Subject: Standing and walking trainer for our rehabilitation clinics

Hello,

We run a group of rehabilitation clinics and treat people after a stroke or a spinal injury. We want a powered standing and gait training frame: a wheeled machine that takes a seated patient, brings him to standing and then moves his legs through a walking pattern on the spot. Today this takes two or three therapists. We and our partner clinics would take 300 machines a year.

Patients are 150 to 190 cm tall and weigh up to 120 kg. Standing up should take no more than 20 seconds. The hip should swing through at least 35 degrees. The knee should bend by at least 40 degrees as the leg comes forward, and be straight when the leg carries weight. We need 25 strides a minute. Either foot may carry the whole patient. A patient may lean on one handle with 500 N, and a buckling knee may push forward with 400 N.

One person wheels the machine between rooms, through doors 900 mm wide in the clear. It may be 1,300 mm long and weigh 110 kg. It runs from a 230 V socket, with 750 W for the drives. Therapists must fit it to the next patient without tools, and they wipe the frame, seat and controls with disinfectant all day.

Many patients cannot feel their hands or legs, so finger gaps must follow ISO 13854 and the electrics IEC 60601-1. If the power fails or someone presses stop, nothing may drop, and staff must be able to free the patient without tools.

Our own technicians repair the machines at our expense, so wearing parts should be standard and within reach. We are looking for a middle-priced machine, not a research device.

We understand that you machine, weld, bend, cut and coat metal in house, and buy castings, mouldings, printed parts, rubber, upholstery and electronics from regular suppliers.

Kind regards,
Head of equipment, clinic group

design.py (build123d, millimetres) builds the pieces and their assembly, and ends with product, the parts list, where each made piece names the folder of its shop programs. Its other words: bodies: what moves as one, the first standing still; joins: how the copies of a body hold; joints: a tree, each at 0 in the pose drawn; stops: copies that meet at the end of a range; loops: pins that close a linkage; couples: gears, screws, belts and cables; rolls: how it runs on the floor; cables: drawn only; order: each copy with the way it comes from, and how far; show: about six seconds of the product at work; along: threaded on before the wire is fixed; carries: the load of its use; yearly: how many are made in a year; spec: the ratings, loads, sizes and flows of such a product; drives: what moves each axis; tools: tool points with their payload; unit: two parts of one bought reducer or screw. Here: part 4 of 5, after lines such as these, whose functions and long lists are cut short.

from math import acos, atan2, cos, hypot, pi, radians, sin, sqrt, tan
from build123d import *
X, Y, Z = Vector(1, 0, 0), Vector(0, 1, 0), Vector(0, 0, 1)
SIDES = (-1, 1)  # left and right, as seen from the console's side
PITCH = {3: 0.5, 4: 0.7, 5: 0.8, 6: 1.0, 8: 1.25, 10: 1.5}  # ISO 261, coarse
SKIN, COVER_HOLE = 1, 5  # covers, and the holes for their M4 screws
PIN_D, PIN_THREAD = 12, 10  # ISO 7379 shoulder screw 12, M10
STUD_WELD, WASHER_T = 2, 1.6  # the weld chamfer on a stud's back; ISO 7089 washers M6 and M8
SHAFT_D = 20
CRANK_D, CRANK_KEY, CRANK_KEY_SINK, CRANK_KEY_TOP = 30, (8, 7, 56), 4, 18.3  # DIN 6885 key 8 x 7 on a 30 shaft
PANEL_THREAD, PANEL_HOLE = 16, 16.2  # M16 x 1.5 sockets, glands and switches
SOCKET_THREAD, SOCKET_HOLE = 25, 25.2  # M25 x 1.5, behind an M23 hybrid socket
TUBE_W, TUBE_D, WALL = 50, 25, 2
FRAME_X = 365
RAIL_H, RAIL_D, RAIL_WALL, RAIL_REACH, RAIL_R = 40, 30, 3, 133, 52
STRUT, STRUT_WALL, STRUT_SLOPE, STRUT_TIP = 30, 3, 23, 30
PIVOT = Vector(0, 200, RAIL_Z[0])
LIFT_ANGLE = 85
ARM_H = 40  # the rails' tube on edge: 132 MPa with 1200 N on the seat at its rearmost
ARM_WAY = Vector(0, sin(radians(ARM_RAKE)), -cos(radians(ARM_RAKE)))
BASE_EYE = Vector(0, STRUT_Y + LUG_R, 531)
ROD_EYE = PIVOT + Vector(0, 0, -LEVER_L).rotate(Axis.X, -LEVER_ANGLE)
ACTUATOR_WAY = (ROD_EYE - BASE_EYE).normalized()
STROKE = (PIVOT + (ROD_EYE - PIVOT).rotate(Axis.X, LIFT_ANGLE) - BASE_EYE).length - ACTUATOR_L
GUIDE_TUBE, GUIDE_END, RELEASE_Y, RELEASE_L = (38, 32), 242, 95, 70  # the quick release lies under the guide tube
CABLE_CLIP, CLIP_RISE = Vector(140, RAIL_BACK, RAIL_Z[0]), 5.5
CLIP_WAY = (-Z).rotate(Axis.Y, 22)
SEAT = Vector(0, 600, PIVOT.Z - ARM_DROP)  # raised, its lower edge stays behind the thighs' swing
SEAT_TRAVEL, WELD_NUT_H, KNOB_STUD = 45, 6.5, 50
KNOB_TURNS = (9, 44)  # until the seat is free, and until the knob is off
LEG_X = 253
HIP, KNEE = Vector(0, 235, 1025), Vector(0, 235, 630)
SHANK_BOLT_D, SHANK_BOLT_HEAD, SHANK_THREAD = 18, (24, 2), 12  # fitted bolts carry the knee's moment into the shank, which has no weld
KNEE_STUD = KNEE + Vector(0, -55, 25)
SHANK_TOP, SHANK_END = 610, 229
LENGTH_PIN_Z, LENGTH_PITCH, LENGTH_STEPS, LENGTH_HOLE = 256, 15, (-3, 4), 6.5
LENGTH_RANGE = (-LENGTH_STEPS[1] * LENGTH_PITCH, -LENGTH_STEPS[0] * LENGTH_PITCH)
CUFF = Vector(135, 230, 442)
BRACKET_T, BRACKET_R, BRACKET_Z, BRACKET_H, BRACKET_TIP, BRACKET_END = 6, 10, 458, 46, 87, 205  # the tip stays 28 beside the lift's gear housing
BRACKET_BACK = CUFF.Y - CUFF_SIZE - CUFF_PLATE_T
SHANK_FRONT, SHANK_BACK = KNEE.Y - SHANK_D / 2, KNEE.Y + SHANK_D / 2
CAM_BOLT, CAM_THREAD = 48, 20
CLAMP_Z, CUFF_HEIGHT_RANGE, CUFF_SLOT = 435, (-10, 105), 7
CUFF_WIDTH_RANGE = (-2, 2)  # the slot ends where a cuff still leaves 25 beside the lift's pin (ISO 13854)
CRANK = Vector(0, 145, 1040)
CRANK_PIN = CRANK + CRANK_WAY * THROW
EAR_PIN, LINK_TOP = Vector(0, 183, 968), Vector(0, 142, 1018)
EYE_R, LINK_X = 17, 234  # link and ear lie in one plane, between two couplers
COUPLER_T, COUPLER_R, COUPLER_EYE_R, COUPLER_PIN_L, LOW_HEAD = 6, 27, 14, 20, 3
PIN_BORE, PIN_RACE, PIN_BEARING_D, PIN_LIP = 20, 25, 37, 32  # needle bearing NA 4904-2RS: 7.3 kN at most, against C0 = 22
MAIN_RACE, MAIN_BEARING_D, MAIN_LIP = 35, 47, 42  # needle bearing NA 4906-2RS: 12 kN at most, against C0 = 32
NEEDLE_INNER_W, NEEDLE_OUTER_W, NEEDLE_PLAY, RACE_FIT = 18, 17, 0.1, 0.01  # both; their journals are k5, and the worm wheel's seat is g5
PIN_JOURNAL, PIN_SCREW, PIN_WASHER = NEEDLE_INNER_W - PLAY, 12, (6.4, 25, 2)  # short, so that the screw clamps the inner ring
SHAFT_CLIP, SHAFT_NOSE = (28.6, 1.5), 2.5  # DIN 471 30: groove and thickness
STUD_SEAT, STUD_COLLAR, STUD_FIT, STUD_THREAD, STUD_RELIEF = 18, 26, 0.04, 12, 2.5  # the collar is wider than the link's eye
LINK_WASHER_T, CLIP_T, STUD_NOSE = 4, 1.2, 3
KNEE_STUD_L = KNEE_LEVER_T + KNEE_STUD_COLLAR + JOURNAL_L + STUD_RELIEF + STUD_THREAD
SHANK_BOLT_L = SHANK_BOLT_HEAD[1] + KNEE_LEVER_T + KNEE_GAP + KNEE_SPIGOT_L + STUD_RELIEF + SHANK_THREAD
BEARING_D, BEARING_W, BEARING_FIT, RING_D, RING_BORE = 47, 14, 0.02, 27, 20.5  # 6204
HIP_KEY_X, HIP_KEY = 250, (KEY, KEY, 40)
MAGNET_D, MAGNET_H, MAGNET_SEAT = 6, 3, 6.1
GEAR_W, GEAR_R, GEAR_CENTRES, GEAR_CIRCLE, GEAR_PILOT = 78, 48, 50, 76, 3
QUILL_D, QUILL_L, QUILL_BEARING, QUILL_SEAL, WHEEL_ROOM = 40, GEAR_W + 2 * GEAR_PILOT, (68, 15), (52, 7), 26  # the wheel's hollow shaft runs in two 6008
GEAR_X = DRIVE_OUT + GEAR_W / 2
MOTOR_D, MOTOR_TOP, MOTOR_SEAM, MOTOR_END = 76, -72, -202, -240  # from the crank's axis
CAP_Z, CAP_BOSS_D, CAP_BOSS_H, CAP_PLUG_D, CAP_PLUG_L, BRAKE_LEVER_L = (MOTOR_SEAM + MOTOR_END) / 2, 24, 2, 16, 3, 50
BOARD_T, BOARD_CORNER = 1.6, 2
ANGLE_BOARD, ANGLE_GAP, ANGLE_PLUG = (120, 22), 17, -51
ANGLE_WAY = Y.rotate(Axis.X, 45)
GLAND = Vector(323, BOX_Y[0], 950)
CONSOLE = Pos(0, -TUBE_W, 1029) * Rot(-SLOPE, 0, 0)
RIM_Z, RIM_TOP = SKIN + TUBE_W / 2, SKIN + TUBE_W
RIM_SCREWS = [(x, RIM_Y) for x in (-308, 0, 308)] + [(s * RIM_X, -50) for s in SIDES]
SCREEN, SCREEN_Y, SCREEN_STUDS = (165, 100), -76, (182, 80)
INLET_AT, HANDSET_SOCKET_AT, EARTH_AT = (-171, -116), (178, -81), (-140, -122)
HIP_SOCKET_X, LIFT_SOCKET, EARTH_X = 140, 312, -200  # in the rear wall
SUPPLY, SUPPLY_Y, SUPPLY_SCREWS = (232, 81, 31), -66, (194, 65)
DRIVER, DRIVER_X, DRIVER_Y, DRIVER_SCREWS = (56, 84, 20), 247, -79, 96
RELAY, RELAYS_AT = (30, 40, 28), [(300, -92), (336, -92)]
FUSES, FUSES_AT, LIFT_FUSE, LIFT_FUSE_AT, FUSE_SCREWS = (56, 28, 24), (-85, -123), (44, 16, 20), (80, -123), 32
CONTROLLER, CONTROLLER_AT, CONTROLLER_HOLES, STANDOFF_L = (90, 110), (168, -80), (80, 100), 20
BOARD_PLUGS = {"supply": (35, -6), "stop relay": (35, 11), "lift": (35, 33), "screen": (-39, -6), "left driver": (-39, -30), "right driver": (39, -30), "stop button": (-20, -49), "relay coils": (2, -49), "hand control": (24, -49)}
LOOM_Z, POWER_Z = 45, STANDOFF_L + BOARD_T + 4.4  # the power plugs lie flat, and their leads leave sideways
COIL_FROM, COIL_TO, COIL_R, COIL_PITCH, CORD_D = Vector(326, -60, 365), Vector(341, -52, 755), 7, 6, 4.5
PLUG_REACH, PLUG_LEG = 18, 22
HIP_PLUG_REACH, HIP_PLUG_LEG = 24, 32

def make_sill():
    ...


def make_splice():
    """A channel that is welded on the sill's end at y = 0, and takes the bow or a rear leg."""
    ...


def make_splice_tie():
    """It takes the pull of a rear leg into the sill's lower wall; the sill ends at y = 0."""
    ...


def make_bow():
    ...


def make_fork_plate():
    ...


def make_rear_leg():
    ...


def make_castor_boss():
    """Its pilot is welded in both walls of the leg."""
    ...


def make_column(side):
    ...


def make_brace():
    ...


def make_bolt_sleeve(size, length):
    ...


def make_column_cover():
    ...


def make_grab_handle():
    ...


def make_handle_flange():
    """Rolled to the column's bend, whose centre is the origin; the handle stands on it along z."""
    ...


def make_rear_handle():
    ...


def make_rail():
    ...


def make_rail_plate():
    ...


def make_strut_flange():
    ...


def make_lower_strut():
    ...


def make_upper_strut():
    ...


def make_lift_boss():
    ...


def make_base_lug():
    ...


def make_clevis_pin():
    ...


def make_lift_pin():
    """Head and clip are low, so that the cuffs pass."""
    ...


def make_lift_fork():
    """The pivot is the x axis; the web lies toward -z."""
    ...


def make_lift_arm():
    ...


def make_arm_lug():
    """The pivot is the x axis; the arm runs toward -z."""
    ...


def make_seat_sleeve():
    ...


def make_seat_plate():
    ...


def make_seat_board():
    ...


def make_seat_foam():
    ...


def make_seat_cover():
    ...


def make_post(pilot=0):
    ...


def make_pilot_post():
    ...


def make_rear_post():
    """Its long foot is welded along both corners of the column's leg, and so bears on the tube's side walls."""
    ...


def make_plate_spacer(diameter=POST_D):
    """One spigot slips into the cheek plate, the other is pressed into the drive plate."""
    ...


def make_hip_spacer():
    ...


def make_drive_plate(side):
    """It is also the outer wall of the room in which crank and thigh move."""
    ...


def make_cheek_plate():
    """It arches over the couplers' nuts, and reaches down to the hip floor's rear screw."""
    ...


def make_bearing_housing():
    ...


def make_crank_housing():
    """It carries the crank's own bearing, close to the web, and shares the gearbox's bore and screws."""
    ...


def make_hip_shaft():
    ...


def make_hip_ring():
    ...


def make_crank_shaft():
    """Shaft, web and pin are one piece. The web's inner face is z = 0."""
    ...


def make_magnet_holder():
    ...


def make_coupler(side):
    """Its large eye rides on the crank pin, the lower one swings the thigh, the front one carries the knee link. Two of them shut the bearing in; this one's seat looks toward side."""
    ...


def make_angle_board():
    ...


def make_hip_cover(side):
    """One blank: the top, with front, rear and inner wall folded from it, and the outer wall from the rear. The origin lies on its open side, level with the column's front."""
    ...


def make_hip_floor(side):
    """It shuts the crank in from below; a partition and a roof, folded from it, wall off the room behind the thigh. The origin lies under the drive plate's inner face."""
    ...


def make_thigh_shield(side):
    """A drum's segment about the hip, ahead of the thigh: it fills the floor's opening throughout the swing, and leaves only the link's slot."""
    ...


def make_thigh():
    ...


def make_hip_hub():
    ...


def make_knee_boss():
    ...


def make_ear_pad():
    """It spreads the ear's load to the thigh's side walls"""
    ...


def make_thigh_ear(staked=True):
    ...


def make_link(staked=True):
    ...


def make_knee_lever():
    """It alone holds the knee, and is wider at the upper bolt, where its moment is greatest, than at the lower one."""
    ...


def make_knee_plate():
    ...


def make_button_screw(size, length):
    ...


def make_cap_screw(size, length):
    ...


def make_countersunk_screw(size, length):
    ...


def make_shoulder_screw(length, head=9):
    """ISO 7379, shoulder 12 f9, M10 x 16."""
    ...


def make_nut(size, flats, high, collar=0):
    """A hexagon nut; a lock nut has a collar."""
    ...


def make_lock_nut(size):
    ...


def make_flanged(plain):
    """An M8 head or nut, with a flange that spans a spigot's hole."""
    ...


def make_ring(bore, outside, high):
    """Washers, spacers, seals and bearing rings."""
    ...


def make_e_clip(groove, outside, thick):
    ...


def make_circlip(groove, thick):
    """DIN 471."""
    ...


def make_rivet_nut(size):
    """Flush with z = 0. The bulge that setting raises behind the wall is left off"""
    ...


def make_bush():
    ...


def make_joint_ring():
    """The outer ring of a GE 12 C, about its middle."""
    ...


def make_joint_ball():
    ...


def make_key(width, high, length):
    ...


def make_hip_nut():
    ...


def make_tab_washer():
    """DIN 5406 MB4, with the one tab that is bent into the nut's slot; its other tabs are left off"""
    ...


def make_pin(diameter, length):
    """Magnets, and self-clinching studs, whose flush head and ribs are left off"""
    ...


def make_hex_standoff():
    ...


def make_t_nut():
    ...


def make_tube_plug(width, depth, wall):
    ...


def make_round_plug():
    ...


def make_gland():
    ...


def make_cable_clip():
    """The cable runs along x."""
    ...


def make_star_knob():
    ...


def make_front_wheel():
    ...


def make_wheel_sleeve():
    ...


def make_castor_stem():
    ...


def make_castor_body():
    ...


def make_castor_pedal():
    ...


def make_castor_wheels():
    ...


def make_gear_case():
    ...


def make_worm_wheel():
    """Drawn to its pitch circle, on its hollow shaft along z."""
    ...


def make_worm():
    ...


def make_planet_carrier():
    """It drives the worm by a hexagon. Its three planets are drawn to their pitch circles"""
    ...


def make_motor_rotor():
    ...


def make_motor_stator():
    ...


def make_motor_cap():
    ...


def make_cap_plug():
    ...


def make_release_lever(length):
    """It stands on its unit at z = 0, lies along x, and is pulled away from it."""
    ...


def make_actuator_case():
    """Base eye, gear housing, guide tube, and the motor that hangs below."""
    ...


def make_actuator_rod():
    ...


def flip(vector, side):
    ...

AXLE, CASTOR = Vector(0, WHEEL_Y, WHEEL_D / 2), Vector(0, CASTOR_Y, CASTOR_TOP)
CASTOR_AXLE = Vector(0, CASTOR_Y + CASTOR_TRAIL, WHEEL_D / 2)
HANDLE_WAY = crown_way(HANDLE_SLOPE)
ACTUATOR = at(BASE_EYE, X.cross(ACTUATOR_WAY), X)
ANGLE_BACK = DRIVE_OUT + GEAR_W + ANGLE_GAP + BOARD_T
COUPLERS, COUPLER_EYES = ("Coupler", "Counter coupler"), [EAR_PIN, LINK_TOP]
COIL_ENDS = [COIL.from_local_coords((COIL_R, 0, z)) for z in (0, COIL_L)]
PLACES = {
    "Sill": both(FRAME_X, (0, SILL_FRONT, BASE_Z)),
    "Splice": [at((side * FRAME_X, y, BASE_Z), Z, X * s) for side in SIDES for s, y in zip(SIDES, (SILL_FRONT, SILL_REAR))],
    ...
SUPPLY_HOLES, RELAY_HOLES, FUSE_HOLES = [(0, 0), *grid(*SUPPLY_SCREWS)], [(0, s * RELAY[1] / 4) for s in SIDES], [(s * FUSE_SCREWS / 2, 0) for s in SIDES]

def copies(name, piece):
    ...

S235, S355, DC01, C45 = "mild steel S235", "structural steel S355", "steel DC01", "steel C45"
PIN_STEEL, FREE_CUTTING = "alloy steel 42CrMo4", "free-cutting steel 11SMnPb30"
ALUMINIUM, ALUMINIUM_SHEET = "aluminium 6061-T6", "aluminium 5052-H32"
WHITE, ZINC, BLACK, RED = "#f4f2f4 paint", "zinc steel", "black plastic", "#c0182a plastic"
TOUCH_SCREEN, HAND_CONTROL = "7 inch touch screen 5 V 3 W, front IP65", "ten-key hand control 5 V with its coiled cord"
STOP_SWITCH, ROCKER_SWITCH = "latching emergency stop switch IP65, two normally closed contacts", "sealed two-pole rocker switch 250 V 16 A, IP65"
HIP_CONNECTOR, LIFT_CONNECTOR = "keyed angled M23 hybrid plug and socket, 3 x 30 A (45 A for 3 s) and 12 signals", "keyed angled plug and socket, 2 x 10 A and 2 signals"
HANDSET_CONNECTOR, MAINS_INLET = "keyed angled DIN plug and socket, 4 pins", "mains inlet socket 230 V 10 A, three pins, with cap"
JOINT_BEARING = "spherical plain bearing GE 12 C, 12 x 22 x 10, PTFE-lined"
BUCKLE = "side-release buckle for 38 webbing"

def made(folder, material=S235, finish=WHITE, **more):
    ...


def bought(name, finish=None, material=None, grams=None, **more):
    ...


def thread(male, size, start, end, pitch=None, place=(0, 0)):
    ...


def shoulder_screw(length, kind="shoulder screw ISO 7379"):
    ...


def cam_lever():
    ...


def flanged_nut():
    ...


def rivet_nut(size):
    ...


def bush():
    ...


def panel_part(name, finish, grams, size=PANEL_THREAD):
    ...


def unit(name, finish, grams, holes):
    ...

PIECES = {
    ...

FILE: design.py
    "Right thigh shield": made("right_thigh_shield", "PA12", "white plastic"),
    "Shield screw": bought("ISO7380 M4x8", ZINC),
    "Gland": bought("GLAND M16", "light grey plastic"),
    "Gland nut": bought("panel nut M16 x 1.5", "nickel", "brass", threads=[thread(False, PANEL_THREAD, 0, 3, 1.5)]),
    "Thigh": made("thigh", S355),
    "Hip hub": made("hip_hub"),
    "Ear pad": made("ear_pad", S355),
    "Thigh ear": made("thigh_ear", S355, set=True),
    "Ear bearing outer": bought(JOINT_BEARING, "steel", "steel"),
    "Ear bearing inner": bought(JOINT_BEARING, "steel", "steel"),
    "Knee boss": made("knee_boss"),
    "Knee bush": bush(),
    "Knee lever": made("knee_lever", S355),
    "Knee plate": made("knee_plate", S355),
    "Shank ring": bought("shim ring DIN 988 18 x 25 x 2", ZINC, "steel"),
    "Knee pin": shoulder_screw(70),
    "Knee washer": bought("ISO7089 M10"),
    "Knee nut": bought("ISO7040 M10", "blackened steel"),
    "Shank bolt": made("shank_bolt", PIN_STEEL, ZINC, threads=[thread(True, 8, SHANK_BOLT_L - SHANK_THREAD, SHANK_BOLT_L)]),
    "Shank nut": flanged_nut(),
    "Knee stud": made("knee_stud", PIN_STEEL, WHITE, threads=[thread(True, PIN_THREAD, KNEE_STUD_L - STUD_THREAD, KNEE_STUD_L)]),
    "Link washer": bought("heavy washer DIN 7349 M10", ZINC, "steel"),
    "Link nut": bought("self-locking dome nut DIN 986 M10", ZINC, "steel", threads=[thread(False, PIN_THREAD, 0, 13)]),
    "Shank": made("shank", S355),
    "Slider": made("slider", S355),
    "Slider liner": made("slider_liner", "acetal (POM)", "white plastic"),
    "Stop screw": bought("ISO4762 M4x8"),
    "Length pin": cam_lever(),
    "Length nut": bought("knurled thumb nut M6, 14 x 10", "blackened steel", "steel", threads=[thread(False, 6, 0, 10)]),
    "Foot bracket": made("foot_bracket", S355),
    "Foot tray": made("foot_tray", S355),
    "Toe wall": made("toe_wall"),
    "Foot strap": made("foot_strap", "fabric", "black fabric"),
    "Strap tape": bought("hook-and-loop tape 50 x 80, both halves", "black fabric", "fabric"),
    "Tray screw": bought("ISO7380 M6x14", ZINC),
    "Left cuff saddle": made("left_cuff_saddle"),
    "Right cuff saddle": made("right_cuff_saddle"),
    "Clamp pad": made("clamp_pad"),
    "Cuff lever": cam_lever(),
    "Cuff nut": bought("CLINCH M6", "blackened steel"),
    "Cuff bracket": made("cuff_bracket", S355),
    "Saddle bolt": bought("ISO7380 M6x20", ZINC),
    "Saddle nut": bought("ISO7040 M6", "blackened steel"),
    "Cuff plate": made("cuff_plate", DC01),
    "Cuff stud": bought("STUD M6x20"),
    "Wing knob": bought("wing knob 42 with thread M6", BLACK, "PA6-GF30", 15, threads=[thread(False, 6, 0, 18)]),
    "Cuff": made("cuff", "fabric", "black fabric"),
    "Cuff pad": made("cuff_pad", "foam", "black fabric"),
    "Cuff rivet": bought("RIVET 5x4"),
    "Cuff strap": made("cuff_strap", "fabric", "black fabric"),
    "Buckle strap": made("buckle_strap", "fabric", "black fabric"),
    "Buckle": bought(BUCKLE, BLACK, "acetal (POM)"),
    "Buckle tongue": bought(BUCKLE, BLACK, "acetal (POM)"),
    "Console rim": made("console_rim"),
    "Console top": made("console_top", DC01),
    "Console floor": made("console_floor", ALUMINIUM_SHEET),
    "Rim plug": bought("ribbed tube plug 50 x 25", "white plastic", "LDPE"),
    "Console arm": made("console_arm"),
    "Arm sleeve": made("arm_sleeve"),
    "Arm cap": made("arm_cap"),
    "Console bolt": bought("ISO7380 M10x90", ZINC),
    "Console nut": bought("ISO7040 M10"),
    "Floor nut": rivet_nut(4),
    "Floor screw": bought("ISO7380 M4x10", ZINC),
    "Screen frame": bought(TOUCH_SCREEN, BLACK, "ABS", 230),
    "Screen glass": bought(TOUCH_SCREEN, "#2b7fa8 plastic", "glass", 35),
    "Screen gasket": bought("flat EPDM gasket for a 7 inch panel", "black rubber", "rubber EPDM"),
    "Screen stud": bought("STUD M3x10", WHITE),
    "Screen nut": bought("ISO4032 M3"),
    "Stop button": panel_part(STOP_SWITCH, "chrome", 30),
    "Stop knob": bought(STOP_SWITCH, RED, "PC", 8),
    "Mains switch": bought(ROCKER_SWITCH, BLACK, "PA6 V0", 14),
    "Rocker": bought(ROCKER_SWITCH, "green plastic", "PC V0", 2),
    "Hip socket": panel_part(HIP_CONNECTOR, "nickel", 45, SOCKET_THREAD),
    "Hip plug": bought(HIP_CONNECTOR, BLACK, "PA6", 70),
    "Socket nut": bought("panel nut M25 x 1.5", "nickel", "brass", threads=[thread(False, SOCKET_THREAD, 0, 4, 1.5)]),
    "Lift socket": panel_part(LIFT_CONNECTOR, "nickel", 15),
    "Lift plug": bought(LIFT_CONNECTOR, BLACK, "PA6", 25),
    "Fuse holder": unit("covered two-pole fuse holder 250 V with two fuses T5A H", BLACK, 30, FUSE_HOLES),
    "Lift fuse holder": unit("covered fuse holder with fuse T10A", BLACK, 15, FUSE_HOLES),
    "Mains inlet": panel_part(MAINS_INLET, "nickel", 35),
    "Inlet cap": bought(MAINS_INLET, "black rubber", "rubber", 8),
    "Handset socket": panel_part(HANDSET_CONNECTOR, "light grey plastic", 10),
    "Handset plug": bought(HANDSET_CONNECTOR, "light grey plastic", "PVC", 15),
    "Top panel nut": bought("panel nut M16 x 1.5", "nickel", "brass", threads=[thread(False, PANEL_THREAD, 0, 3, 1.5)]),
    "Floor panel nut": bought("panel nut M16 x 1.5", "nickel", "brass", threads=[thread(False, PANEL_THREAD, 0, 3, 1.5)]),
    "Earth screw": bought("ISO7380 M4x12", ZINC),
    "Earth washer": bought("toothed washer DIN 6797 A 4.3", ZINC, "spring steel"),
    "Earth nut": bought("ISO4032 M4"),
    "Power supply": unit("conduction-cooled medical power supply 230 V AC to 24 V 31 A, 750 W, 45 A for 3 s", "aluminium", 1150, SUPPLY_HOLES),
    "Servo driver": unit("brushless servo driver 24 V, 18 A, 45 A peak, reversing, with inrush limiter, braking resistor and brake output", BLACK, 190, [(0, s * DRIVER_SCREWS / 2) for s in SIDES]),
    "Stop relay": unit("two-pole power relay 50 A DC with mirror contact, coil 24 V, with screw terminals", BLACK, 60, RELAY_HOLES),
    "Unit screw": bought("ISO7380 M3x6", ZINC),
    "Standoff": bought("STANDOFF M3x20"),
    "Controller board": made("controller_board", "FR4", "green plastic"),
    "Board screw": bought("ISO7380 M3x6", ZINC),
    "Handset holder": bought("self-adhesive holder for the hand control", "white plastic", "ABS", 22),
    "Hand control": bought(HAND_CONTROL, "white plastic", "ABS", 110),
    "Coiled cord": bought(HAND_CONTROL, "#cfc8c2 plastic", "TPU", 65),
    "Cord tail": bought(HAND_CONTROL, "#cfc8c2 plastic", "TPU", 12),
}

# Bodies, joins and joints

HAND = dict(zip(SIDES, ("left", "right")))


def every(*names):
    return [f"{name}-{k + 1}" for name in names for k in range(len(PLACES[name]))]


def of(side, *names):
    """The copies on one side; a name in small letters is a piece of that side alone."""
    found = []
    for name in names:
        if name.islower():
            found += every(f"{HAND[side].title()} {name}")
        else:
            half = len(PLACES[name]) // 2
            found += every(name)[half:] if side > 0 else every(name)[:half]
    return found


def one(side, name):
    return of(side, name)[0]


def joined(how, to, *lists):
    return [[copy, to, how] for some in lists for copy in some]


def place_of(copy):
    name, _, number = copy.rpartition("-")
    return PLACES[name][int(number) - 1]


def joint(name, kind, on, moves, point, axis, **more):
    return {"name": name, "type": kind, "on": on, "moves": moves, "at": list(point), "axis": list(axis), **more}


GEAR_FIXED = ("Gear case", "Wheel bearing", "Output seal", "Worm bearing", "Input seal", "Motor stator", "Motor brake", "Hall board", "Motor cap", "Cap plug", "Brake lever")
SIDE_BODIES = {
    "front wheel": ["Front wheel"],
    "castor": ["Castor body", "Castor pedal"],
    "castor wheel": ["Castor wheels"],
    "rotor": ["Motor rotor"],
    "worm": ["Worm", "Planet carrier"],
    "crank": ["Worm wheel", "Crank shaft", "Wheel key", "Shaft clip", "Magnet holder", "Magnet", "Main bearing inner", "Crank bearing inner", "Crank washer", "Crank screw"],
    "coupler": [*COUPLERS, "Crank bearing outer", "Coupler pin", "Coupler nut", "Upper link bearing inner", "Ear bearing inner"],
    "link": ["Link", "Link bearing outer"],
    "thigh": ["Thigh", "Hip hub", "Ear pad", "Thigh ear", "Ear bearing outer", "Knee boss", "Knee bush", "Hip shaft", "Hip key", "Hip ring", "Tab washer", "Hip nut", "Hip bearing inner", "thigh shield", "Shield screw"],
    "shank": ["Shank", "Knee lever", "Knee plate", "Shank ring", "Knee pin", "Knee washer", "Knee nut", "Shank bolt", "Shank nut", "Knee stud", "Lower link bearing inner", "Link washer", "Link nut"],
    "length pin": ["Length pin"],
    "length nut": ["Length nut"],
    "foot": ["Slider", "Slider liner", "Stop screw", "Foot bracket", "Foot tray", "Toe wall", "Foot strap", "Strap tape", "Tray screw"],
    "cuff carrier": ["cuff saddle", "Clamp pad", "Cuff lever", "Cuff nut", "Cuff bracket", "Saddle bolt", "Saddle nut"],
    "cuff": ["Cuff plate", "Cuff stud", "Wing knob", "Cuff", "Cuff pad", "Cuff rivet", "Cuff strap", "Buckle strap", "Buckle", "Buckle tongue"],
}
BODIES = {
    "frame": every("Bow"),
    "actuator": every("Actuator case", "Lift release"),
    "actuator rod": every("Actuator rod"),
    "lift arm": every("Lift arm", "Lift fork", "Arm lug", "Arm plug", "Lift pin", "Lift clip") + ["Clevis pin-2", "Clevis clip-2"],
    "seat": every("Seat sleeve", "Seat nut", "Seat plate", "Seat board", "Seat foam", "Seat cover", "T-nut", "Seat washer", "Seat screw"),
    "seat knob": every("Star knob"),
    **{f"{HAND[side]} {body}": of(side, *names) for side in SIDES for body, names in SIDE_BODIES.items()},
}


def side_joins(s):
    """Welds are MIG fillets; those on the hip cover's seams, the sleeves and the studs are TIG, ground flush. Studs are pressed in first. The toes of the slider's welds are ground."""
    sill, column, thigh = one(s, "Sill"), one(s, "column"), one(s, "Thigh")
    return [
        *joined("weld", sill, of(s, "column", "Brace", "Splice", "Splice tie")),
        [one(s, "Splice tie"), of(s, "Splice")[1], "weld"],
        *joined("weld", column, of(s, "Brace", "Post", "Rear post", "Pilot post", "Rear handle", "Column sleeve", "Console sleeve")),
        *joined("crimp", column, of(s, "Cover nut", "Handle nut")),
        *joined("weld", one(s, "Rear leg"), of(s, "Castor boss", "Leg sleeve")),
        *joined("press", one(s, "Rear leg"), of(s, "Leg plug")),
        *joined("weld", one(s, "Grab handle"), of(s, "Handle flange")),
        *joined("press", one(s, "Grab handle"), of(s, "Handle plug")),
        *joined("weld", one(s, "Rail plate"), every("Rail")),
        *[[ring, housing, "press"] for ring, housing in zip(of(s, "Hip bearing outer"), of(s, "Bearing housing"))],
        *joined("press", one(s, "Hip shaft"), of(s, "Hip bearing inner")[1:]),
        *joined("press", one(s, "drive plate"), of(s, "Plate spacer", "Hip spacer")),
        *joined("glue", one(s, "Magnet holder"), of(s, "Crank shaft", "Magnet")),
        *joined("press", one(s, "Crank housing"), of(s, "Main bearing outer")),
        *joined("press", one(s, "Crank shaft"), of(s, "Main bearing inner", "Crank bearing inner")),
        *[[one(s, "Crank bearing outer"), coupler, "press"] for coupler in of(s, *COUPLERS)],
        *[[one(s, "Link"), ring, how] for ring in of(s, "Link bearing outer") for how in ("press", "stake")],
        *joined("weld", thigh, of(s, "Hip hub", "Ear pad", "Knee boss")),
        *joined("weld", one(s, "Thigh ear"), of(s, "Ear pad")),
        *[[one(s, "Thigh ear"), one(s, "Ear bearing outer"), how] for how in ("press", "stake")],
        *joined("press", one(s, "Knee boss"), of(s, "Knee bush")),
        *joined("weld", one(s, "Knee lever"), of(s, "Knee stud")),
        *[join for name in ("Shank", "Knee lever") for join in joined("press", one(s, name), of(s, "Shank bolt"))],
        *joined("weld", one(s, "Slider"), of(s, "Foot bracket")),
        *joined("weld", one(s, "Foot tray"), of(s, "Toe wall")),
        *joined("press", one(s, "cuff saddle"), of(s, "Cuff nut")),
        *joined("press", one(s, "Cuff plate"), of(s, "Cuff stud")),
        *joined("glue", one(s, "Foot tray"), of(s, "Foot strap")),
        *joined("sew", one(s, "Foot strap"), of(s, "Strap tape")),
        *joined("sew", one(s, "Cuff"), of(s, "Cuff strap", "Buckle strap")),
        *joined("sew", one(s, "Buckle strap"), of(s, "Buckle")),
        *joined("glue", one(s, "Cuff"), of(s, "Cuff pad")),
        *joined("weld", one(s, "Console arm"), of(s, "Arm cap", "Arm sleeve")),
        [one(s, "Arm cap"), "Console rim-1", "weld"],
    ]


JOINS = [
    *side_joins(-1),
    *side_joins(1),
    *[[sleeve, f"Rail-{k // 4 + 1}", "weld"] for k, sleeve in enumerate(every("Rail sleeve"))],
    *joined("weld", "Bow-1", every("Fork plate", "Bow sleeve")),
    ["Cable clip-1", "Rail-1", "glue"],
    *joined("weld", "Lower strut-1", ["Strut flange-1"], every("Upper strut", "Lift boss", "Base lug")),
    ["Strut flange-2", "Upper strut-1", "weld"],
    *joined("press", "Lift boss-1", every("Lift bush")),
    *joined("weld", "Lift arm-1", every("Lift fork", "Arm lug")),
    ["Arm plug-1", "Lift arm-1", "press"],
    *joined("weld", "Seat sleeve-1", every("Seat plate", "Seat nut")),
    *joined("press", "Seat board-1", every("T-nut")),
    *joined("glue", "Seat board-1", every("Seat foam", "Seat cover")),  # the cover is also stapled under the board
    ["Console top-1", "Console rim-1", "weld"],
    *joined("crimp", "Console rim-1", every("Floor nut")[:len(RIM_SCREWS)]),
    *joined("crimp", "Console top-1", every("Floor nut")[len(RIM_SCREWS):]),
    *joined("press", "Console rim-1", every("Rim plug")),
    *joined("press", "Console top-1", every("Screen stud")),
    *joined("press", "Console floor-1", every("Standoff")),
    ["Mains switch-1", "Console top-1", "snap"],
    ["Handset holder-1", "Column cover-2", "glue"],
    ["Hand control-1", "Handset holder-1", "rests"],
]


def side_joints(s):
    hand = HAND[s]

    def hinge(name, on, moves, x, point, axis=X, **more):
        return joint(f"{hand} {name}", "hinge", on if on == "frame" else f"{hand} {on}", f"{hand} {moves}", flip(point + X * x, s), axis, **more)

    def setting(name, kind, on, moves, point, axis, limits, **more):
        return joint(f"{hand} {name}", kind, f"{hand} {on}", f"{hand} {moves}", flip(point, s), axis, range=list(limits), **more)

    pin, raised = (LEG_X, SHANK_FRONT, LENGTH_PIN_Z), {"lift stroke": STROKE}
    nut_off = {f"{hand} length nut": NUT_TURNS * 360}
    return [
        hinge("front wheel", "frame", "front wheel", FRAME_X, AXLE),
        hinge("castor swivel", "frame", "castor", FRAME_X, CASTOR, Z),
        hinge("castor wheel", "castor", "castor wheel", FRAME_X, CASTOR_AXLE),
        hinge("crank", "frame", "crank", GEAR_X, CRANK, -X, after=raised),
        hinge("worm", "frame", "worm", GEAR_X, CRANK - Y * GEAR_CENTRES, Z),
        hinge("rotor", "frame", "rotor", GEAR_X, CRANK - Y * GEAR_CENTRES, Z),
        hinge("hip", "frame", "thigh", LEG_X, HIP, -X, range=[-16, 26]),  # the crank swings it from -15.1 to 25.4
        hinge("knee", "thigh", "shank", LEG_X, KNEE, range=[-1, 46]),  # the link bends it from -0.4 to 45.1
        hinge("crank pin", "crank", "coupler", LINK_X, CRANK_PIN),
        hinge("link top", "coupler", "link", LINK_X, LINK_TOP),
        setting("length pin", "slide", "shank", "length pin", pin, Y, (0, PIN_PULL), comes_out=True, after=nut_off, holds_by=[one(s, "Length nut"), one(s, "Shank")]),
        setting("length nut", "screw", "length pin", "length nut", pin, -Y, (0, NUT_TURNS * 360), pitch=PITCH[6], comes_out=True),
        setting("leg length", "slide", "shank", "foot", (LEG_X, KNEE.Y, SHANK_END), Z, LENGTH_RANGE, after={**nut_off, f"{hand} length pin": PIN_PULL}, holds_by=[one(s, "Length pin"), one(s, "Slider")]),
        setting("cuff height", "slide", "shank", "cuff carrier", (LEG_X, KNEE.Y, CLAMP_Z), Z, CUFF_HEIGHT_RANGE, holds_by=[one(s, "cuff saddle"), one(s, "Shank")]),
        setting("cuff width", "slide", "cuff carrier", "cuff", (CUFF.X, BRACKET_BACK, BRACKET_Z), X * s, CUFF_WIDTH_RANGE, holds_by=[one(s, "Wing knob"), one(s, "Cuff bracket")]),
    ]


NUT_TURNS, PIN_PULL = 54, CAM_BOLT + 2
JOINTS = [
    joint("actuator tilt", "hinge", "frame", "actuator", BASE_EYE, X),
    joint("lift stroke", "slide", "actuator", "actuator rod", BASE_EYE, ACTUATOR_WAY, range=[0, STROKE]),
    joint("seat lift", "hinge", "frame", "lift arm", PIVOT, X, range=[0, LIFT_ANGLE]),
    joint("seat depth", "slide", "lift arm", "seat", SEAT, Y, range=[-SEAT_TRAVEL, SEAT_TRAVEL], after={"seat knob": KNOB_TURNS[0] * 360}, holds_by=["Star knob-1", "Lift arm-1"]),
    joint("seat knob", "screw", "seat", "seat knob", SEAT, -Z, range=[0, KNOB_TURNS[1] * 360], pitch=PITCH[8], comes_out=True),
    *side_joints(-1),
    *side_joints(1),
]
LOOPS = [{"between": ["actuator rod", "lift arm"], "at": list(ROD_EYE), "axis": list(X)}] + [
    {"between": [f"{HAND[s]} {a}", f"{HAND[s]} {b}"], "at": list(flip(point + X * LINK_X, s)), "axis": list(X)}
    for s in SIDES
    for a, b, point in (("coupler", "thigh", EAR_PIN), ("link", "shank", KNEE_STUD))
]
STOPS = [{"joint": "seat depth", "at": s * SEAT_TRAVEL, "between": ["Star knob-1", "Lift arm-1"]} for s in SIDES] + [
    {"joint": f"{HAND[s]} {name}", "at": end, "between": [one(s, pin), one(s, slotted)]}
    for s in SIDES
    for name, ends, pin, slotted in (("leg length", LENGTH_RANGE, "Stop screw", "Shank"), ("cuff height", CUFF_HEIGHT_RANGE, "Cuff lever", "Shank"), ("cuff width", CUFF_WIDTH_RANGE, "Cuff stud", "Cuff bracket"))
    for end in ends
]

# Order of assembly. Weldments are coated before bushes, plugs and rivet nuts go into them.
# Screws in the tapped holes of hip drives, trays, handles and rails are set with threadlocker


def put(names, way=None, travel=60):
    """One step; a name alone is a group."""
    names = [f"@{names}"] if isinstance(names, str) else names
    return [{"put": names} if way is None else {"put": names, "from": list(way), "travel": travel}]


def each(names, way, travel=60):
    return [step for name in names for step in put([name], way, travel)]


def fit(names, travel=25, sense=1):
    """Screws, nuts, plugs and bushes come along their own axes."""
    ways = {}
    for name in names:
        ways.setdefault((name.rpartition("-")[0], *(round(sense * v, 5) for v in Plane(place_of(name)).z_dir)), []).append(name)
    return [step for (_, *way), some in ways.items() for step in put(some, way, travel)]


def clip(names):
    return [step for name in names for step in put([name], -Plane(place_of(name)).x_dir, 20)]


def group(name, *steps):
    return [{"group": name, "steps": [step for some in steps for step in some]}]


def side_frame(s):
    return group(f"{HAND[s]} side frame", put(of(s, "Sill")), put(of(s, "column"), Z), put(of(s, "Brace"), Z - Y, 80), put(of(s, "Splice"), Z), put(of(s, "Splice tie"), -Z), fit(of(s, "Column sleeve", "Console sleeve"), 30, -1), put(of(s, "Post", "Rear post", "Pilot post"), -s * X), put(of(s, "Rear handle"), Y), fit(of(s, "Cover nut", "Handle nut")))


def rear_leg(s):
    castor = of(s, "Castor stem", "Castor body", "Castor pedal", "Castor wheels")
    return group(f"{HAND[s]} rear leg", put(of(s, "Rear leg")), put(of(s, "Castor boss"), -Z), fit(of(s, "Leg sleeve"), 60), fit(of(s, "Leg plug")), put(castor, -Z)) + put(f"{HAND[s]} rear leg", Y, 80)

def hip_drive(s):
    """The crank pin's needle bearing is separable: its inner ring is pressed on first, with the bare web on an anvil. The drive plate is built up on the bench, and set on the posts' pilots."""
    hand, out = HAND[s], X * s
    return [
        *group(f"{hand} crank housing", put(of(s, "Crank housing")), put(of(s, "Main bearing outer", "Main bearing inner"), out)),
        *group(f"{hand} crank", put(of(s, "Crank shaft")), put(of(s, "Crank bearing inner"), -out), put(f"{hand} crank housing", out, 130), fit(of(s, "Wheel key", "Magnet holder", "Magnet"))),
        *group(
            f"{hand} hip drive",
            put(of(s, "drive plate")),
            put(of(s, "Plate spacer", "Hip spacer"), -out),
            put(of(s, *GEAR_FIXED, "Worm wheel", "Worm", "Planet carrier", "Motor rotor"), out),
            put(f"{hand} crank", -out, 120),
            fit(of(s, "Gear screw")),
            put(of(s, "Bearing housing")[1:], out),
            fit(of(s, "Drive housing screw")),
            put(of(s, "Hip bearing outer")[1:] + of(s, "Hip bearing inner")[1:], out),
            put(of(s, "Hip shaft"), out, 140),
            put(of(s, "Hip ring")[1:], -out, 110),
            fit(of(s, "Hip key")),
            [{"put": of(s, "Shaft clip"), "in_place": "opened"}],
            fit(of(s, "Board spacer", "Box stay")),
            put(of(s, "Angle board"), out),
            fit(of(s, "Angle screw"), 40),
        ),
        *put(f"{hand} hip drive", -out, 110),
        *fit(of(s, "Front post screw", "Rear post screw")),
    ]


def leg(s):
    """Thigh, shank, link and couplers are pinned together on the bench."""
    hand, out = HAND[s], X * s
    (inner, outer), rings, shims = of(s, *COUPLERS)[::s], of(s, "Link bearing outer"), of(s, "Shank ring")
    return [
        *group(f"{hand} thigh", put(of(s, "Thigh")), put(of(s, "Hip hub"), Z), put(of(s, "Knee boss"), -Z), put(of(s, "Ear pad"), -Y), put(of(s, "Thigh ear"), -Y), put(of(s, "Ear bearing outer", "Ear bearing inner"), -out), fit(of(s, "Knee bush"))),
        *group(f"{hand} slider", put(of(s, "Foot bracket")), put(of(s, "Slider"), Z), fit(of(s, "Slider liner"))),
        *group(f"{hand} tray", put(of(s, "Foot tray")), put(of(s, "Toe wall"), Z), [{"put": of(s, "Foot strap"), "in_place": "threaded"}], put(of(s, "Strap tape"), Y)),
        *group(f"{hand} saddle", put(of(s, "cuff saddle")), fit(of(s, "Cuff nut"))),
        *group(f"{hand} knee lever", put(of(s, "Knee lever")), put(of(s, "Knee stud"), out), put(of(s, "Shank bolt"), -out, 90), put(shims[::2], out, 80)),
        *group(
            f"{hand} shank",
            put(of(s, "Shank")),
            put(f"{hand} knee lever", -out, 80),
            put(shims[1::2], out),
            put(of(s, "Knee plate"), out),
            fit(of(s, "Shank nut")),
            put(f"{hand} slider", -Z, 170),
            fit(of(s, "Stop screw")),
            fit(of(s, "Length pin", "Length nut"), 50),
            put(f"{hand} tray", Z),
            fit(of(s, "Tray screw")),
            put(f"{hand} saddle", -Y),
            fit(of(s, "Clamp pad", "Cuff lever"), 50),
            put(of(s, "Cuff bracket"), -Y, 70),
            fit(of(s, "Saddle bolt", "Saddle nut")),
        ),
        *group(f"{hand} link", put(of(s, "Link")), put(rings[:1] + of(s, "Upper link bearing inner"), out), put(rings[1:] + of(s, "Lower link bearing inner"), out)),
        *group(f"{hand} outer coupler", put([outer]), put(of(s, "Crank bearing outer"), -out), fit(of(s, "Coupler pin"), 40)),
        *group(
            f"{hand} leg",
            put(f"{hand} thigh"),
            put(f"{hand} shank", -Z),
            fit(of(s, "Knee pin"), 90),
            fit(of(s, "Knee washer", "Knee nut")),
            put(of(s, "thigh shield"), -Y),
            fit(of(s, "Shield screw")),
            [{**put(f"{hand} link", out)[0], "turn": {"at": list(KNEE_STUD), "axis": list(X), "angle": 30}}],  # it is swung back into the shield's slot
            fit(of(s, "Link washer", "Link nut")),
            put(f"{hand} outer coupler", out),
            put([inner], -out),
            fit(of(s, "Coupler nut")),
        ),
    ]


def hanging(s):
    """The leg slides on to the hip shaft, and its needle bearing over its own greased inner ring on the crank pin; the cheek plate follows on the spacers' spigots."""
    hand, out = HAND[s], X * s
    return [
        *put(f"{hand} leg", -out, 110),
        *fit(of(s, "Crank washer", "Crank screw")),
        *put(of(s, "Hip ring")[:1], -out),
        *group(f"{hand} cheek", put(of(s, "Cheek plate")), put(of(s, "Bearing housing")[:1], -out), fit(of(s, "Cheek housing screw")), put([one(s, "Hip bearing outer"), one(s, "Hip bearing inner")], -out)),
        *put(f"{hand} cheek", -out),
        *fit(of(s, "Spacer bolt"), 100),
        *fit(of(s, "Spacer nut", "Tab washer", "Hip nut")),
        *group(f"{hand} straps", put(of(s, "Buckle", "Buckle tongue")), [{"put": [strap], "in_place": "threaded"} for strap in of(s, "Buckle strap", "Cuff strap")]),
        *group(f"{hand} cuff shell", put(of(s, "Cuff")), put(f"{hand} straps", Y, 120)),
        *group(f"{hand} cuff", put(of(s, "Cuff plate")), put(of(s, "Cuff stud"), Y), put(f"{hand} cuff shell", Y), fit(of(s, "Cuff rivet")), put(of(s, "Cuff pad"), Z, 150)),
        *put(f"{hand} cuff", Y, 200),
        *fit(of(s, "Wing knob")),
    ]


def closing(s):
    hand = HAND[s]
    return [
        *put(of(s, "hip cover"), Z, 220),
        *fit(of(s, "Box screw", "Stay screw", "Gland", "Gland nut")),
        {"put": of(s, "hip floor"), "path": [list(-Z * 60), list(-s * X * 3), list(-Z * 60), list(-s * X * 120)]},  # it passes the boss on the motor's cap
        *fit(of(s, "Hip floor screw")),
        *group(f"{hand} handle", put(of(s, "Handle flange")), put(of(s, "Grab handle"), HANDLE_WAY), fit(of(s, "Handle plug"))),
        *put(f"{hand} handle", HANDLE_WAY),
        *fit(of(s, "Handle screw")),
    ]


CONSOLE_UP, CONSOLE_BACK = Plane(CONSOLE).z_dir, Plane(CONSOLE).y_dir
EARTH_SETS = [[f"Earth {part}-{k}" for part in ("screw", "washer", "nut")] for k in (1, 2)]
ORDER = [
    *group("bow", put(every("Bow")), put(every("Fork plate"), -Z), fit(every("Bow sleeve"), 60), *[put(of(s, "Front wheel", "Wheel sleeve"), -Z) for s in SIDES], fit(every("Axle bolt", "Axle nut"), 80)),
    *put("bow"),
    *[step for s in SIDES for step in side_frame(s) + put(f"{HAND[s]} side frame", Z) + rear_leg(s)],
    *fit(every("Splice bolt", "Splice nut"), 80),
    *group("rails", put(every("Rail plate")), put(every("Rail"), -Y), fit(every("Rail sleeve"), 30)),
    *put("rails", -Y),
    *fit(every("Rail bolt", "Rail nut", "Rail washer", "Rail screw", "Cable clip"), 50),
    *[step for s in SIDES for step in hip_drive(s) + leg(s) + hanging(s) + closing(s)],
    *group("outrigger", put(every("Lower strut")), put(every("Lift boss"), Y), put(every("Upper strut"), Z), put(every("Strut flange"), -Y), put(every("Base lug"), -Z), fit(every("Lift bush"))),
    *group("lift arm", put(every("Lift arm")), put(every("Lift fork"), -ARM_WAY), put(every("Arm lug"), -Y)),
    *group("seat carrier", put(every("Seat plate")), put(every("Seat sleeve"), -Z), fit(every("Seat nut"))),
    *group("seat", put(every("Seat board")), fit(every("T-nut")), put(every("Seat foam"), Z), put(every("Seat cover"), Z, 70), put("seat carrier", -Z), fit(every("Seat washer", "Seat screw"))),
    *group(
        "seat lift",
        put("outrigger"),
        put("lift arm", ARM_WAY),
        fit(every("Lift pin"), 80, -1),
        clip(every("Lift clip")),
        put(every("Actuator case", "Actuator rod", "Lift release"), -Z),
        fit(every("Clevis pin"), 60, -1),
        clip(every("Clevis clip")),
    ),
    *put("seat lift", Z + Y * 0.4, 300),
    *fit(every("Flange bolt", "Flange nut"), 50),
    *put("seat", Y, 320),
    *fit(every("Star knob", "Arm plug"), 60),
    *group(
        "console floor",
        put(every("Console floor")),
        fit(every("Standoff"), 30, -1),
        put(every("Mains inlet", "Inlet cap"), -CONSOLE_UP),
        put(every("Handset socket", "Handset plug"), -CONSOLE_UP),
        fit(every("Floor panel nut") + EARTH_SETS[0]),
        put(every("Power supply", "Servo driver", "Stop relay", "Fuse holder", "Lift fuse holder", "Controller board"), CONSOLE_UP),
        fit(every("Unit screw", "Board screw")),
    ),
    *[step for s in SIDES for step in group(f"{HAND[s]} console arm", put(of(s, "Console arm")), fit(of(s, "Arm sleeve"), 60), put(of(s, "Arm cap")[:1], Z), put(of(s, "Arm cap")[1:], -Z))],
    *group(
        "console",
        put(every("Console rim")),
        put(every("Console top"), CONSOLE_UP),
        *[put(f"{HAND[s]} console arm", -Z) for s in SIDES],
        fit(every("Floor nut", "Rim plug") + EARTH_SETS[1]),
        fit(every("Screen stud"), 30, -1),
        put(every("Screen gasket"), -CONSOLE_UP),
        put(every("Screen frame", "Screen glass"), -CONSOLE_UP),
        fit(every("Screen nut")),
        put(every("Stop button", "Stop knob"), CONSOLE_UP),
        put(every("Mains switch", "Rocker"), CONSOLE_UP),
        *[put(of(s, "Hip socket", "Hip plug"), CONSOLE_BACK) for s in SIDES],
        put(every("Lift socket", "Lift plug"), CONSOLE_BACK),
        fit(every("Socket nut", "Top panel nut"), 40),
        put("console floor", -CONSOLE_UP),
        fit(every("Floor screw")),
    ),
    *put("console", -Y, 300),
    *fit(every("Console bolt"), 100),
    *[{"put": of(s, "Console nut"), "path": [list(Y * TUBE_D), list(X * s * TUBE_W)]} for s in SIDES],
    *[step for s in SIDES for step in put(of(s, "Column cover"), X * s)],
    *fit(every("Cover screw")),
    *put(every("Handset holder"), X),
    {"put": every("Hand control", "Cord tail", "Coiled cord"), "in_place": "threaded"},  # the cord is laid behind the rails, and the hand control dropped into its holder
]

# Cables


def cable(diameter, finish, corners, place=Pos(), radius=None, last="frame"):
    """A cable along straight runs with rounded corners."""
    points = [(place * Pos(corner)).position for corner in corners]
    runs = [b - a for a, b in zip(points, points[1:])]
    through = [(points[0], runs[0])]
    for k, (corner, before, after) in enumerate(zip(points[1:], runs, runs[1:])):
        room = min(before.length / (2 if k else 1), after.length / (2 if k < len(runs) - 2 else 1))
        cut = min((radius or 3.6 * diameter) * tan(radians(before.get_angle(after)) / 2), room)
        through += [(corner - before.normalized() * cut, before), (corner + after.normalized() * cut, after)]
    through.append((points[-1], runs[-1]))
    through = [now for now, following in zip(through, through[1:]) if (following[0] - now[0]).length > 1] + through[-1:]
    return {"d": diameter, "finish": finish, "through": [[last if k == len(through) - 1 else "frame", list(point), list(way.normalized())] for k, (point, way) in enumerate(through)]}


def wire(diameter, colour, *corners):
    return cable(diameter, f"{colour} plastic", corners, CONSOLE)


def on_board(plug):
    return [a + b for a, b in zip(CONTROLLER_AT, BOARD_PLUGS[plug])]


def to_board(plug):
    """From one of the controller's upright plugs up to the height of the loom."""
    return [(*on_board(plug), STANDOFF_L + BOARD_T), (*on_board(plug), LOOM_Z)]


def power_lead(plug, out):
    """From one of the controller's flat plugs, straight out to x = out."""
    x, y = on_board(plug)
    return [(x, y, POWER_Z), (out, y, POWER_Z)]


def plug_end(x):
    return (CONSOLE * Pos(x, PLUG_REACH, RIM_Z)).position - Z * PLUG_LEG


def side_cables(s):
    plug, box = (CONSOLE * Pos(HIP_SOCKET_X + HIP_PLUG_LEG, HIP_PLUG_REACH, RIM_Z)).position, CRANK.Y - GEAR_CENTRES - MOTOR_D / 2 - 16
    hip = [plug, (275, plug.Y, plug.Z), (262, -62, 982), (288, -92, 946), (GLAND.X, -66, GLAND.Z), (GLAND.X, box, GLAND.Z)]
    sensor = CRANK + X * (ANGLE_BACK - BOARD_T - 3) + ANGLE_WAY * ANGLE_PLUG
    angle = [sensor, sensor - ANGLE_WAY * 50, (sensor.X, box + 8, GLAND.Z), (GEAR_X + 15, box + 8, GLAND.Z)]
    return [cable(8.8, "black rubber", [flip(p, s) for p in hip], radius=50), cable(3.5, "grey plastic", [flip(p, s) for p in angle])]


LIFT_PLUG, HANDSET_PLUG = plug_end(LIFT_SOCKET), (CONSOLE * Pos(HANDSET_SOCKET_AT[0] + PLUG_LEG, HANDSET_SOCKET_AT[1], -PLUG_REACH)).position
# Mains, 230 V 3.6 A: inlet, a fuse T5A in each core, two-pole rocker, supply; all in sheathed twin cable along the console's front, 6 or more from every low-voltage lead.
# The earth runs from the inlet to its own screw in the floor, and from there to the supply and to a second screw in the top, which is welded to the rim.
# 24 V 31 A (45 A for 3 s) from the supply, in flat twin leads: through one pole of both 50 A stop relays, in series, to the servo drivers (18 A each, 45 A for a moment, in turn);
# through a fuse T10A to the controller (0.5 A), and from there through the other pole of both relays to the lift (6 A). Lift and hips never run together.
# 5 V 1 A from the controller's converter: touch screen and hand control. 3.3 V 0.1 A from its regulator: processor and both angle boards.
# Stop button: each of its two contacts lies in series with one relay's coil, which the controller also switches; either relay cuts all three drives, and the brakes fall in.
# The processor reads the button and drops both drivers' enables, and reads the relays' mirror contacts before it starts again.
# Each hip motor, its brake and its Hall sensors: that side's servo driver, by the hip socket and the thick cable.
# Each angle board reads its crank: by the motor's terminal box, the same cable and the driver's signal lead, to the controller. The seat moves only with both cranks at 0.
# Lift actuator with its limit switches: the controller's two reversing relays and its transistor, by the lift socket and the 6 mm cable; a shunt tells when the seat meets something.
# The same cable brings its end-of-stroke signal, without which the controller does not start the hips.
# Each driver has a direction signal: after a stall the controller backs that leg off, and one key brings both cranks to 0 the way they came and lowers the seat.
# Without power the brakes hold. Each motor's red lever frees its leg, which sinks against the driver's braking resistor and is pushed straight by hand; the actuator's red lever then lets the seat down, damped.
# Every lead between the console's floor and its top has a loop, so that the floor swings down by 90 degrees about its rear edge.
DRIVER_TOP, RELAY_TOP, OVER_SUPPLY = SKIN + DRIVER[2], SKIN + RELAY[2], SKIN + SUPPLY[2] + 2.5
CABLES = [
    *side_cables(-1),
    *side_cables(1),
    cable(6, "black rubber", [LIFT_PLUG, LIFT_PLUG - Z * 14, (264, -45, 893), (202, -70, 700), *[CABLE_CLIP + Y * CLIP_RISE + CLIP_WAY * k for k in (-50, -12, 12, 40)], (100, -92, 500), (ACTUATOR * Pos(59, 30, -15)).position], radius=150, last="actuator"),
    cable(CORD_D, "#cfc8c2 plastic", [HANDSET_PLUG, HANDSET_PLUG + X * 25, (250, -100, 930), (254, -85, 768), (201, -80, 641), (152, -75, 510), (168, -70, 420), (215, -65, 362), (333, -80, 345), COIL_ENDS[0]], radius=150),
    wire(5, "white", (-164, -114, 12), (-150, -113, 12), (-113, -116, 12)),
    wire(5, "white", (-100, -128, SKIN + FUSES[2]), (-100, -128, LOOM_Z), (-352, -128, LOOM_Z), (-352, -45, LOOM_Z), (-330, -45, LOOM_Z)),
    wire(5, "white", (-330, -45, 38), (-352, -45, 38), (-352, -128, 38), (-175, -128, 38), (-150, -95, 22), (-116, -95, 22)),
    wire(2.5, "green", (-171, -120, 16), (-171, -120, 28), (-140, -122, 28), (-140, -122, 12)),
    wire(2.5, "green", (-140, -119, 6), (-140, -95, 6), (-116, -95, 6)),
    wire(2.5, "green", (-143, -123, 8), (-152, -133, 8), (-205, -133, 8), (-205, -84, 44), (-165, -84, 44), (-165, -40, 44), (EARTH_X, -40, 40), (EARTH_X, -12, RIM_Z)),
    wire(4, "red", (106, -100, SKIN + SUPPLY[2]), (106, -100, 48), (300, -100, 48), (300, -100, RELAY_TOP)),
    wire(4, "red", (315, -92, 20), (321, -92, 20)),
    wire(4, "red", (336, -106, RELAY_TOP), (336, -106, LOOM_Z), (266, -114, LOOM_Z), (266, -114, DRIVER_TOP)),
    wire(4, "red", (232, -78, DRIVER_TOP), (232, -78, LOOM_Z), (122, -76, LOOM_Z), (100, -61, OVER_SUPPLY), (-130, -61, OVER_SUPPLY), (-170, -56, 14), (-219, -56, 14)),
    wire(3, "red", (40, -106.5, 12), (40, -123, 12), (58, -123, 12)),
    wire(3, "red", *power_lead("supply", 256), (256, -120, 41), (200, -120, 41), (90, -120, 41), (90, -120, SKIN + LIFT_FUSE[2])),
    wire(4, "red", *power_lead("stop relay", 250), (268, -54, POWER_Z), (300, -54, 24), (300, -72, 24)),
    wire(3, "yellow", *to_board("relay coils"), (186, -124, 49), (240, -126, 49), (290, -130, LOOM_Z), (336, -128, 15), (336, -112, 15)),
    wire(4, "black", *power_lead("lift", 240), (270, -42, 42), (356, -52, 42), (356, -12, 38), (LIFT_SOCKET + 7, -12, RIM_Z + 2)),
    wire(3, "yellow", *to_board("stop button"), (148, -112, LOOM_Z), (148, -90, 39), (148, -46, 39), (90, -46, OVER_SUPPLY), (-130, -46, OVER_SUPPLY), (-225, -64, 25), (-285, -70, 25), (-301, -100, 26)),
    wire(3, "grey", *to_board("left driver"), (108, -92, 41), (90, -68, OVER_SUPPLY), (-130, -68, OVER_SUPPLY), (-170, -68, 14), (-219, -68, 14)),
    wire(3, "grey", *to_board("right driver"), (240, -108, LOOM_Z), (240, -108, DRIVER_TOP)),
    wire(3, "grey", *to_board("screen"), (196, -84, 40), (196, -115, 37), (104, -115, 37), (SCREEN[0] / 2, -110, 43)),
    wire(3, "grey", *to_board("hand control"), (228, -134, 44), (232, -134, 10), (200, -112, 10), (182, -87, 10)),
    *[wire(6, "black", (s * 275, -64, 10), (s * 348, -64, 10), (s * 348, -20, 10), (s * 200, -20, 10), (s * (HIP_SOCKET_X + 11), -18, RIM_Z - 2)) for s in SIDES],
]

if __name__ == "__main__":
    assembly = Compound(children=[
        *copies("Sill", make_sill()),  # Sill
        *copies("Splice", make_splice()),  # Splice
        *copies("Splice tie", make_splice_tie()),  # Splice tie
        *copies("Bow", make_bow()),  # Bow
        *copies("Fork plate", make_fork_plate()),  # Fork plate
        *copies("Front wheel", make_front_wheel()),  # Front wheel
        *copies("Wheel sleeve", make_wheel_sleeve()),  # Wheel sleeve
        *copies("Axle bolt", make_button_screw(10, 70)),  # Axle bolt
        *copies("Axle nut", make_lock_nut(10)),  # Axle nut
        *copies("Splice bolt", make_button_screw(8, 70)),  # Splice bolt
        *copies("Splice nut", make_lock_nut(8)),  # Splice nut
        *copies("Bow sleeve", make_bolt_sleeve(8, TUBE_W)),  # Bow sleeve
        *copies("Leg sleeve", make_bolt_sleeve(8, TUBE_W)),  # Leg sleeve
        *copies("Rear leg", make_rear_leg()),  # Rear leg
        *copies("Leg plug", make_tube_plug(TUBE_W, TUBE_D, WALL)),  # Leg plug
        *copies("Castor boss", make_castor_boss()),  # Castor boss
        *copies("Castor stem", make_castor_stem()),  # Castor stem
        *copies("Castor body", make_castor_body()),  # Castor body
        *copies("Castor pedal", make_castor_pedal()),  # Castor pedal
        *copies("Castor wheels", make_castor_wheels()),  # Castor wheels
        *copies("Left column", make_column(-1)),  # Left column
        *copies("Right column", make_column(1)),  # Right column
        *copies("Brace", make_brace()),  # Brace
        *copies("Column sleeve", make_bolt_sleeve(8, TUBE_D)),  # Column sleeve
        *copies("Console sleeve", make_bolt_sleeve(10, TUBE_D)),  # Console sleeve
        *copies("Column cover", make_column_cover()),  # Column cover
        *copies("Cover nut", make_rivet_nut(4)),  # Cover nut
        *copies("Cover screw", make_button_screw(4, 10)),  # Cover screw
        *copies("Rear handle", make_rear_handle()),  # Rear handle
        *copies("Handle flange", make_handle_flange()),  # Handle flange
        *copies("Grab handle", make_grab_handle()),  # Grab handle
        *copies("Handle plug", make_round_plug()),  # Handle plug
        *copies("Handle nut", make_rivet_nut(5)),  # Handle nut
        *copies("Handle screw", make_button_screw(5, 14)),  # Handle screw
        *copies("Rail", make_rail()),  # Rail
        *copies("Rail sleeve", make_bolt_sleeve(8, RAIL_D)),  # Rail sleeve
        *copies("Rail plate", make_rail_plate()),  # Rail plate
        *copies("Rail bolt", make_button_screw(8, 50)),  # Rail bolt
        *copies("Rail nut", make_lock_nut(8)),  # Rail nut
        *copies("Rail washer", make_ring(8.4, 16, WASHER_T)),  # Rail washer
        *copies("Rail screw", make_cap_screw(8, 35)),  # Rail screw
        *copies("Cable clip", make_cable_clip()),  # Cable clip
        *copies("Strut flange", make_strut_flange()),  # Strut flange
        *copies("Flange bolt", make_button_screw(8, 50)),  # Flange bolt
        *copies("Flange nut", make_lock_nut(8)),  # Flange nut
        *copies("Lower strut", make_lower_strut()),  # Lower strut
        *copies("Upper strut", make_upper_strut()),  # Upper strut
        *copies("Lift boss", make_lift_boss()),  # Lift boss
        *copies("Lift bush", make_bush()),  # Lift bush
        *copies("Base lug", make_base_lug()),  # Base lug
        *copies("Lift fork", make_lift_fork()),  # Lift fork
        *copies("Lift arm", make_lift_arm()),  # Lift arm
        *copies("Arm lug", make_arm_lug()),  # Arm lug
        *copies("Arm plug", make_tube_plug(STRUT, ARM_H, STRUT_WALL)),  # Arm plug
        *copies("Lift pin", make_lift_pin()),  # Lift pin
        *copies("Lift clip", make_e_clip(10, 20, CLIP_T)),  # Lift clip
        *copies("Clevis pin", make_clevis_pin()),  # Clevis pin
        *copies("Clevis clip", make_e_clip(8, 16, 1)),  # Clevis clip
        *copies("Actuator case", make_actuator_case()),  # Actuator case
        *copies("Actuator rod", make_actuator_rod()),  # Actuator rod
        *copies("Lift release", make_release_lever(RELEASE_L)),  # Lift release
        *copies("Seat sleeve", make_seat_sleeve()),  # Seat sleeve
        *copies("Seat nut", make_nut(8, 14, WELD_NUT_H)),  # Seat nut
        *copies("Star knob", make_star_knob()),  # Star knob
        *copies("Seat plate", make_seat_plate()),  # Seat plate
        *copies("Seat board", make_seat_board()),  # Seat board
        *copies("Seat foam", make_seat_foam()),  # Seat foam
        *copies("Seat cover", make_seat_cover()),  # Seat cover
        *copies("T-nut", make_t_nut()),  # T-nut
        *copies("Seat washer", make_ring(6.4, 12, WASHER_T)),  # Seat washer
        *copies("Seat screw", make_button_screw(6, 16)),  # Seat screw
        *copies("Post", make_post()),  # Post
        *copies("Rear post", make_rear_post()),  # Rear post
        *copies("Pilot post", make_pilot_post()),  # Pilot post
        *copies("Left drive plate", make_drive_plate(-1)),  # Left drive plate
        *copies("Right drive plate", make_drive_plate(1)),  # Right drive plate
        *copies("Cheek plate", make_cheek_plate()),  # Cheek plate
        *copies("Plate spacer", make_plate_spacer()),  # Plate spacer
        *copies("Hip spacer", make_hip_spacer()),  # Hip spacer
        *copies("Spacer bolt", make_flanged(make_cap_screw(8, 90))),  # Spacer bolt
        *copies("Spacer nut", make_flanged(make_lock_nut(8))),  # Spacer nut
        *copies("Front post screw", make_button_screw(8, 20)),  # Front post screw
        *copies("Rear post screw", make_countersunk_screw(8, 20)),  # Rear post screw
        *copies("Bearing housing", make_bearing_housing()),  # Bearing housing
        *copies("Hip bearing outer", make_ring(29.2, BEARING_D, BEARING_W)),  # Hip bearing outer
        *copies("Hip bearing inner", make_ring(SHAFT_D, 28.6, BEARING_W)),  # Hip bearing inner
        *copies("Cheek housing screw", make_button_screw(6, 20)),  # Cheek housing screw
        *copies("Drive housing screw", make_button_screw(6, 20)),  # Drive housing screw
        *copies("Hip shaft", make_hip_shaft()),  # Hip shaft
        *copies("Hip key", make_key(*HIP_KEY)),  # Hip key
        *copies("Hip ring", make_hip_ring()),  # Hip ring
        *copies("Tab washer", make_tab_washer()),  # Tab washer
        *copies("Hip nut", make_hip_nut()),  # Hip nut
        *copies("Magnet holder", make_magnet_holder()),  # Magnet holder
        *copies("Magnet", make_pin(MAGNET_D, MAGNET_H)),  # Magnet
        *copies("Angle board", make_angle_board()),  # Angle board
        *copies("Board spacer", make_ring(6.2, 12, ANGLE_GAP)),  # Board spacer
        *copies("Angle screw", make_button_screw(6, 30)),  # Angle screw
        *copies("Gear case", make_gear_case()),  # Gear case
        *copies("Worm wheel", make_worm_wheel()),  # Worm wheel
        *copies("Wheel bearing", make_ring(QUILL_D, *QUILL_BEARING)),  # Wheel bearing
        *copies("Output seal", make_ring(QUILL_D - 1.3, *QUILL_SEAL)),  # Output seal
        *copies("Worm", make_worm()),  # Worm
        *copies("Planet carrier", make_planet_carrier()),  # Planet carrier
        *copies("Worm bearing", make_ring(12, 32, 10)),  # Worm bearing
        *copies("Input seal", make_ring(10.4, 24, 7)),  # Input seal
        *copies("Motor rotor", make_motor_rotor()),  # Motor rotor
        *copies("Motor stator", make_motor_stator()),  # Motor stator
        *copies("Motor brake", make_ring(12.4, 60, 20)),  # Motor brake
        *copies("Hall board", make_ring(13, 50, BOARD_T)),  # Hall board
        *copies("Motor cap", make_motor_cap()),  # Motor cap
        *copies("Cap plug", make_cap_plug()),  # Cap plug
        *copies("Brake lever", make_release_lever(BRAKE_LEVER_L)),  # Brake lever
        *copies("Crank housing", make_crank_housing()),  # Crank housing
        *copies("Main bearing outer", make_ring(MAIN_RACE + NEEDLE_PLAY, MAIN_BEARING_D, NEEDLE_OUTER_W)),  # Main bearing outer
        *copies("Main bearing inner", make_ring(CRANK_D, MAIN_RACE, NEEDLE_INNER_W)),  # Main bearing inner
        *copies("Gear screw", make_countersunk_screw(6, 30)),  # Gear screw
        *copies("Crank shaft", make_crank_shaft()),  # Crank shaft
        *copies("Wheel key", make_key(*CRANK_KEY)),  # Wheel key
        *copies("Shaft clip", make_circlip(*SHAFT_CLIP)),  # Shaft clip
        *copies("Crank washer", make_ring(*PIN_WASHER)),  # Crank washer
        *copies("Crank screw", make_button_screw(6, PIN_SCREW)),  # Crank screw
        *copies("Coupler", make_coupler(1)),  # Coupler
        *copies("Counter coupler", make_coupler(-1)),  # Counter coupler
        *copies("Crank bearing outer", make_ring(PIN_RACE + NEEDLE_PLAY, PIN_BEARING_D, NEEDLE_OUTER_W)),  # Crank bearing outer
        *copies("Crank bearing inner", make_ring(PIN_BORE, PIN_RACE, NEEDLE_INNER_W)),  # Crank bearing inner
        *copies("Coupler pin", make_shoulder_screw(COUPLER_PIN_L, LOW_HEAD)),  # Coupler pin
        *copies("Coupler nut", make_lock_nut(10)),  # Coupler nut
        *copies("Link", make_link()),  # Link
        *copies("Link bearing outer", make_joint_ring()),  # Link bearing outer
        *copies("Upper link bearing inner", make_joint_ball()),  # Upper link bearing inner
        *copies("Lower link bearing inner", make_joint_ball()),  # Lower link bearing inner
        *copies("Left hip cover", make_hip_cover(-1)),  # Left hip cover
        *copies("Right hip cover", make_hip_cover(1)),  # Right hip cover
        *copies("Box stay", make_hex_standoff()),  # Box stay
        *copies("Stay screw", make_button_screw(4, 8)),  # Stay screw
        *copies("Box screw", make_button_screw(4, 8)),  # Box screw
        *copies("Left hip floor", make_hip_floor(-1)),  # Left hip floor
        *copies("Right hip floor", make_hip_floor(1)),  # Right hip floor
        *copies("Hip floor screw", make_button_screw(4, 8)),  # Hip floor screw
        *copies("Left thigh shield", make_thigh_shield(-1)),  # Left thigh shield
        *copies("Right thigh shield", make_thigh_shield(1)),  # Right thigh shield
        *copies("Shield screw", make_button_screw(4, 8)),  # Shield screw
        *copies("Gland", make_gland()),  # Gland
        *copies("Gland nut", make_nut(PANEL_THREAD, 19, 3)),  # Gland nut
        *copies("Thigh", make_thigh()),  # Thigh
        *copies("Hip hub", make_hip_hub()),  # Hip hub
        *copies("Ear pad", make_ear_pad()),  # Ear pad
        *copies("Thigh ear", make_thigh_ear()),  # Thigh ear
        *copies("Ear bearing outer", make_joint_ring()),  # Ear bearing outer
        *copies("Ear bearing inner", make_joint_ball()),  # Ear bearing inner
        *copies("Knee boss", make_knee_boss()),  # Knee boss
        *copies("Knee bush", make_bush()),  # Knee bush
        *copies("Knee lever", make_knee_lever()),  # Knee lever
        *copies("Knee plate", make_knee_plate()),  # Knee plate
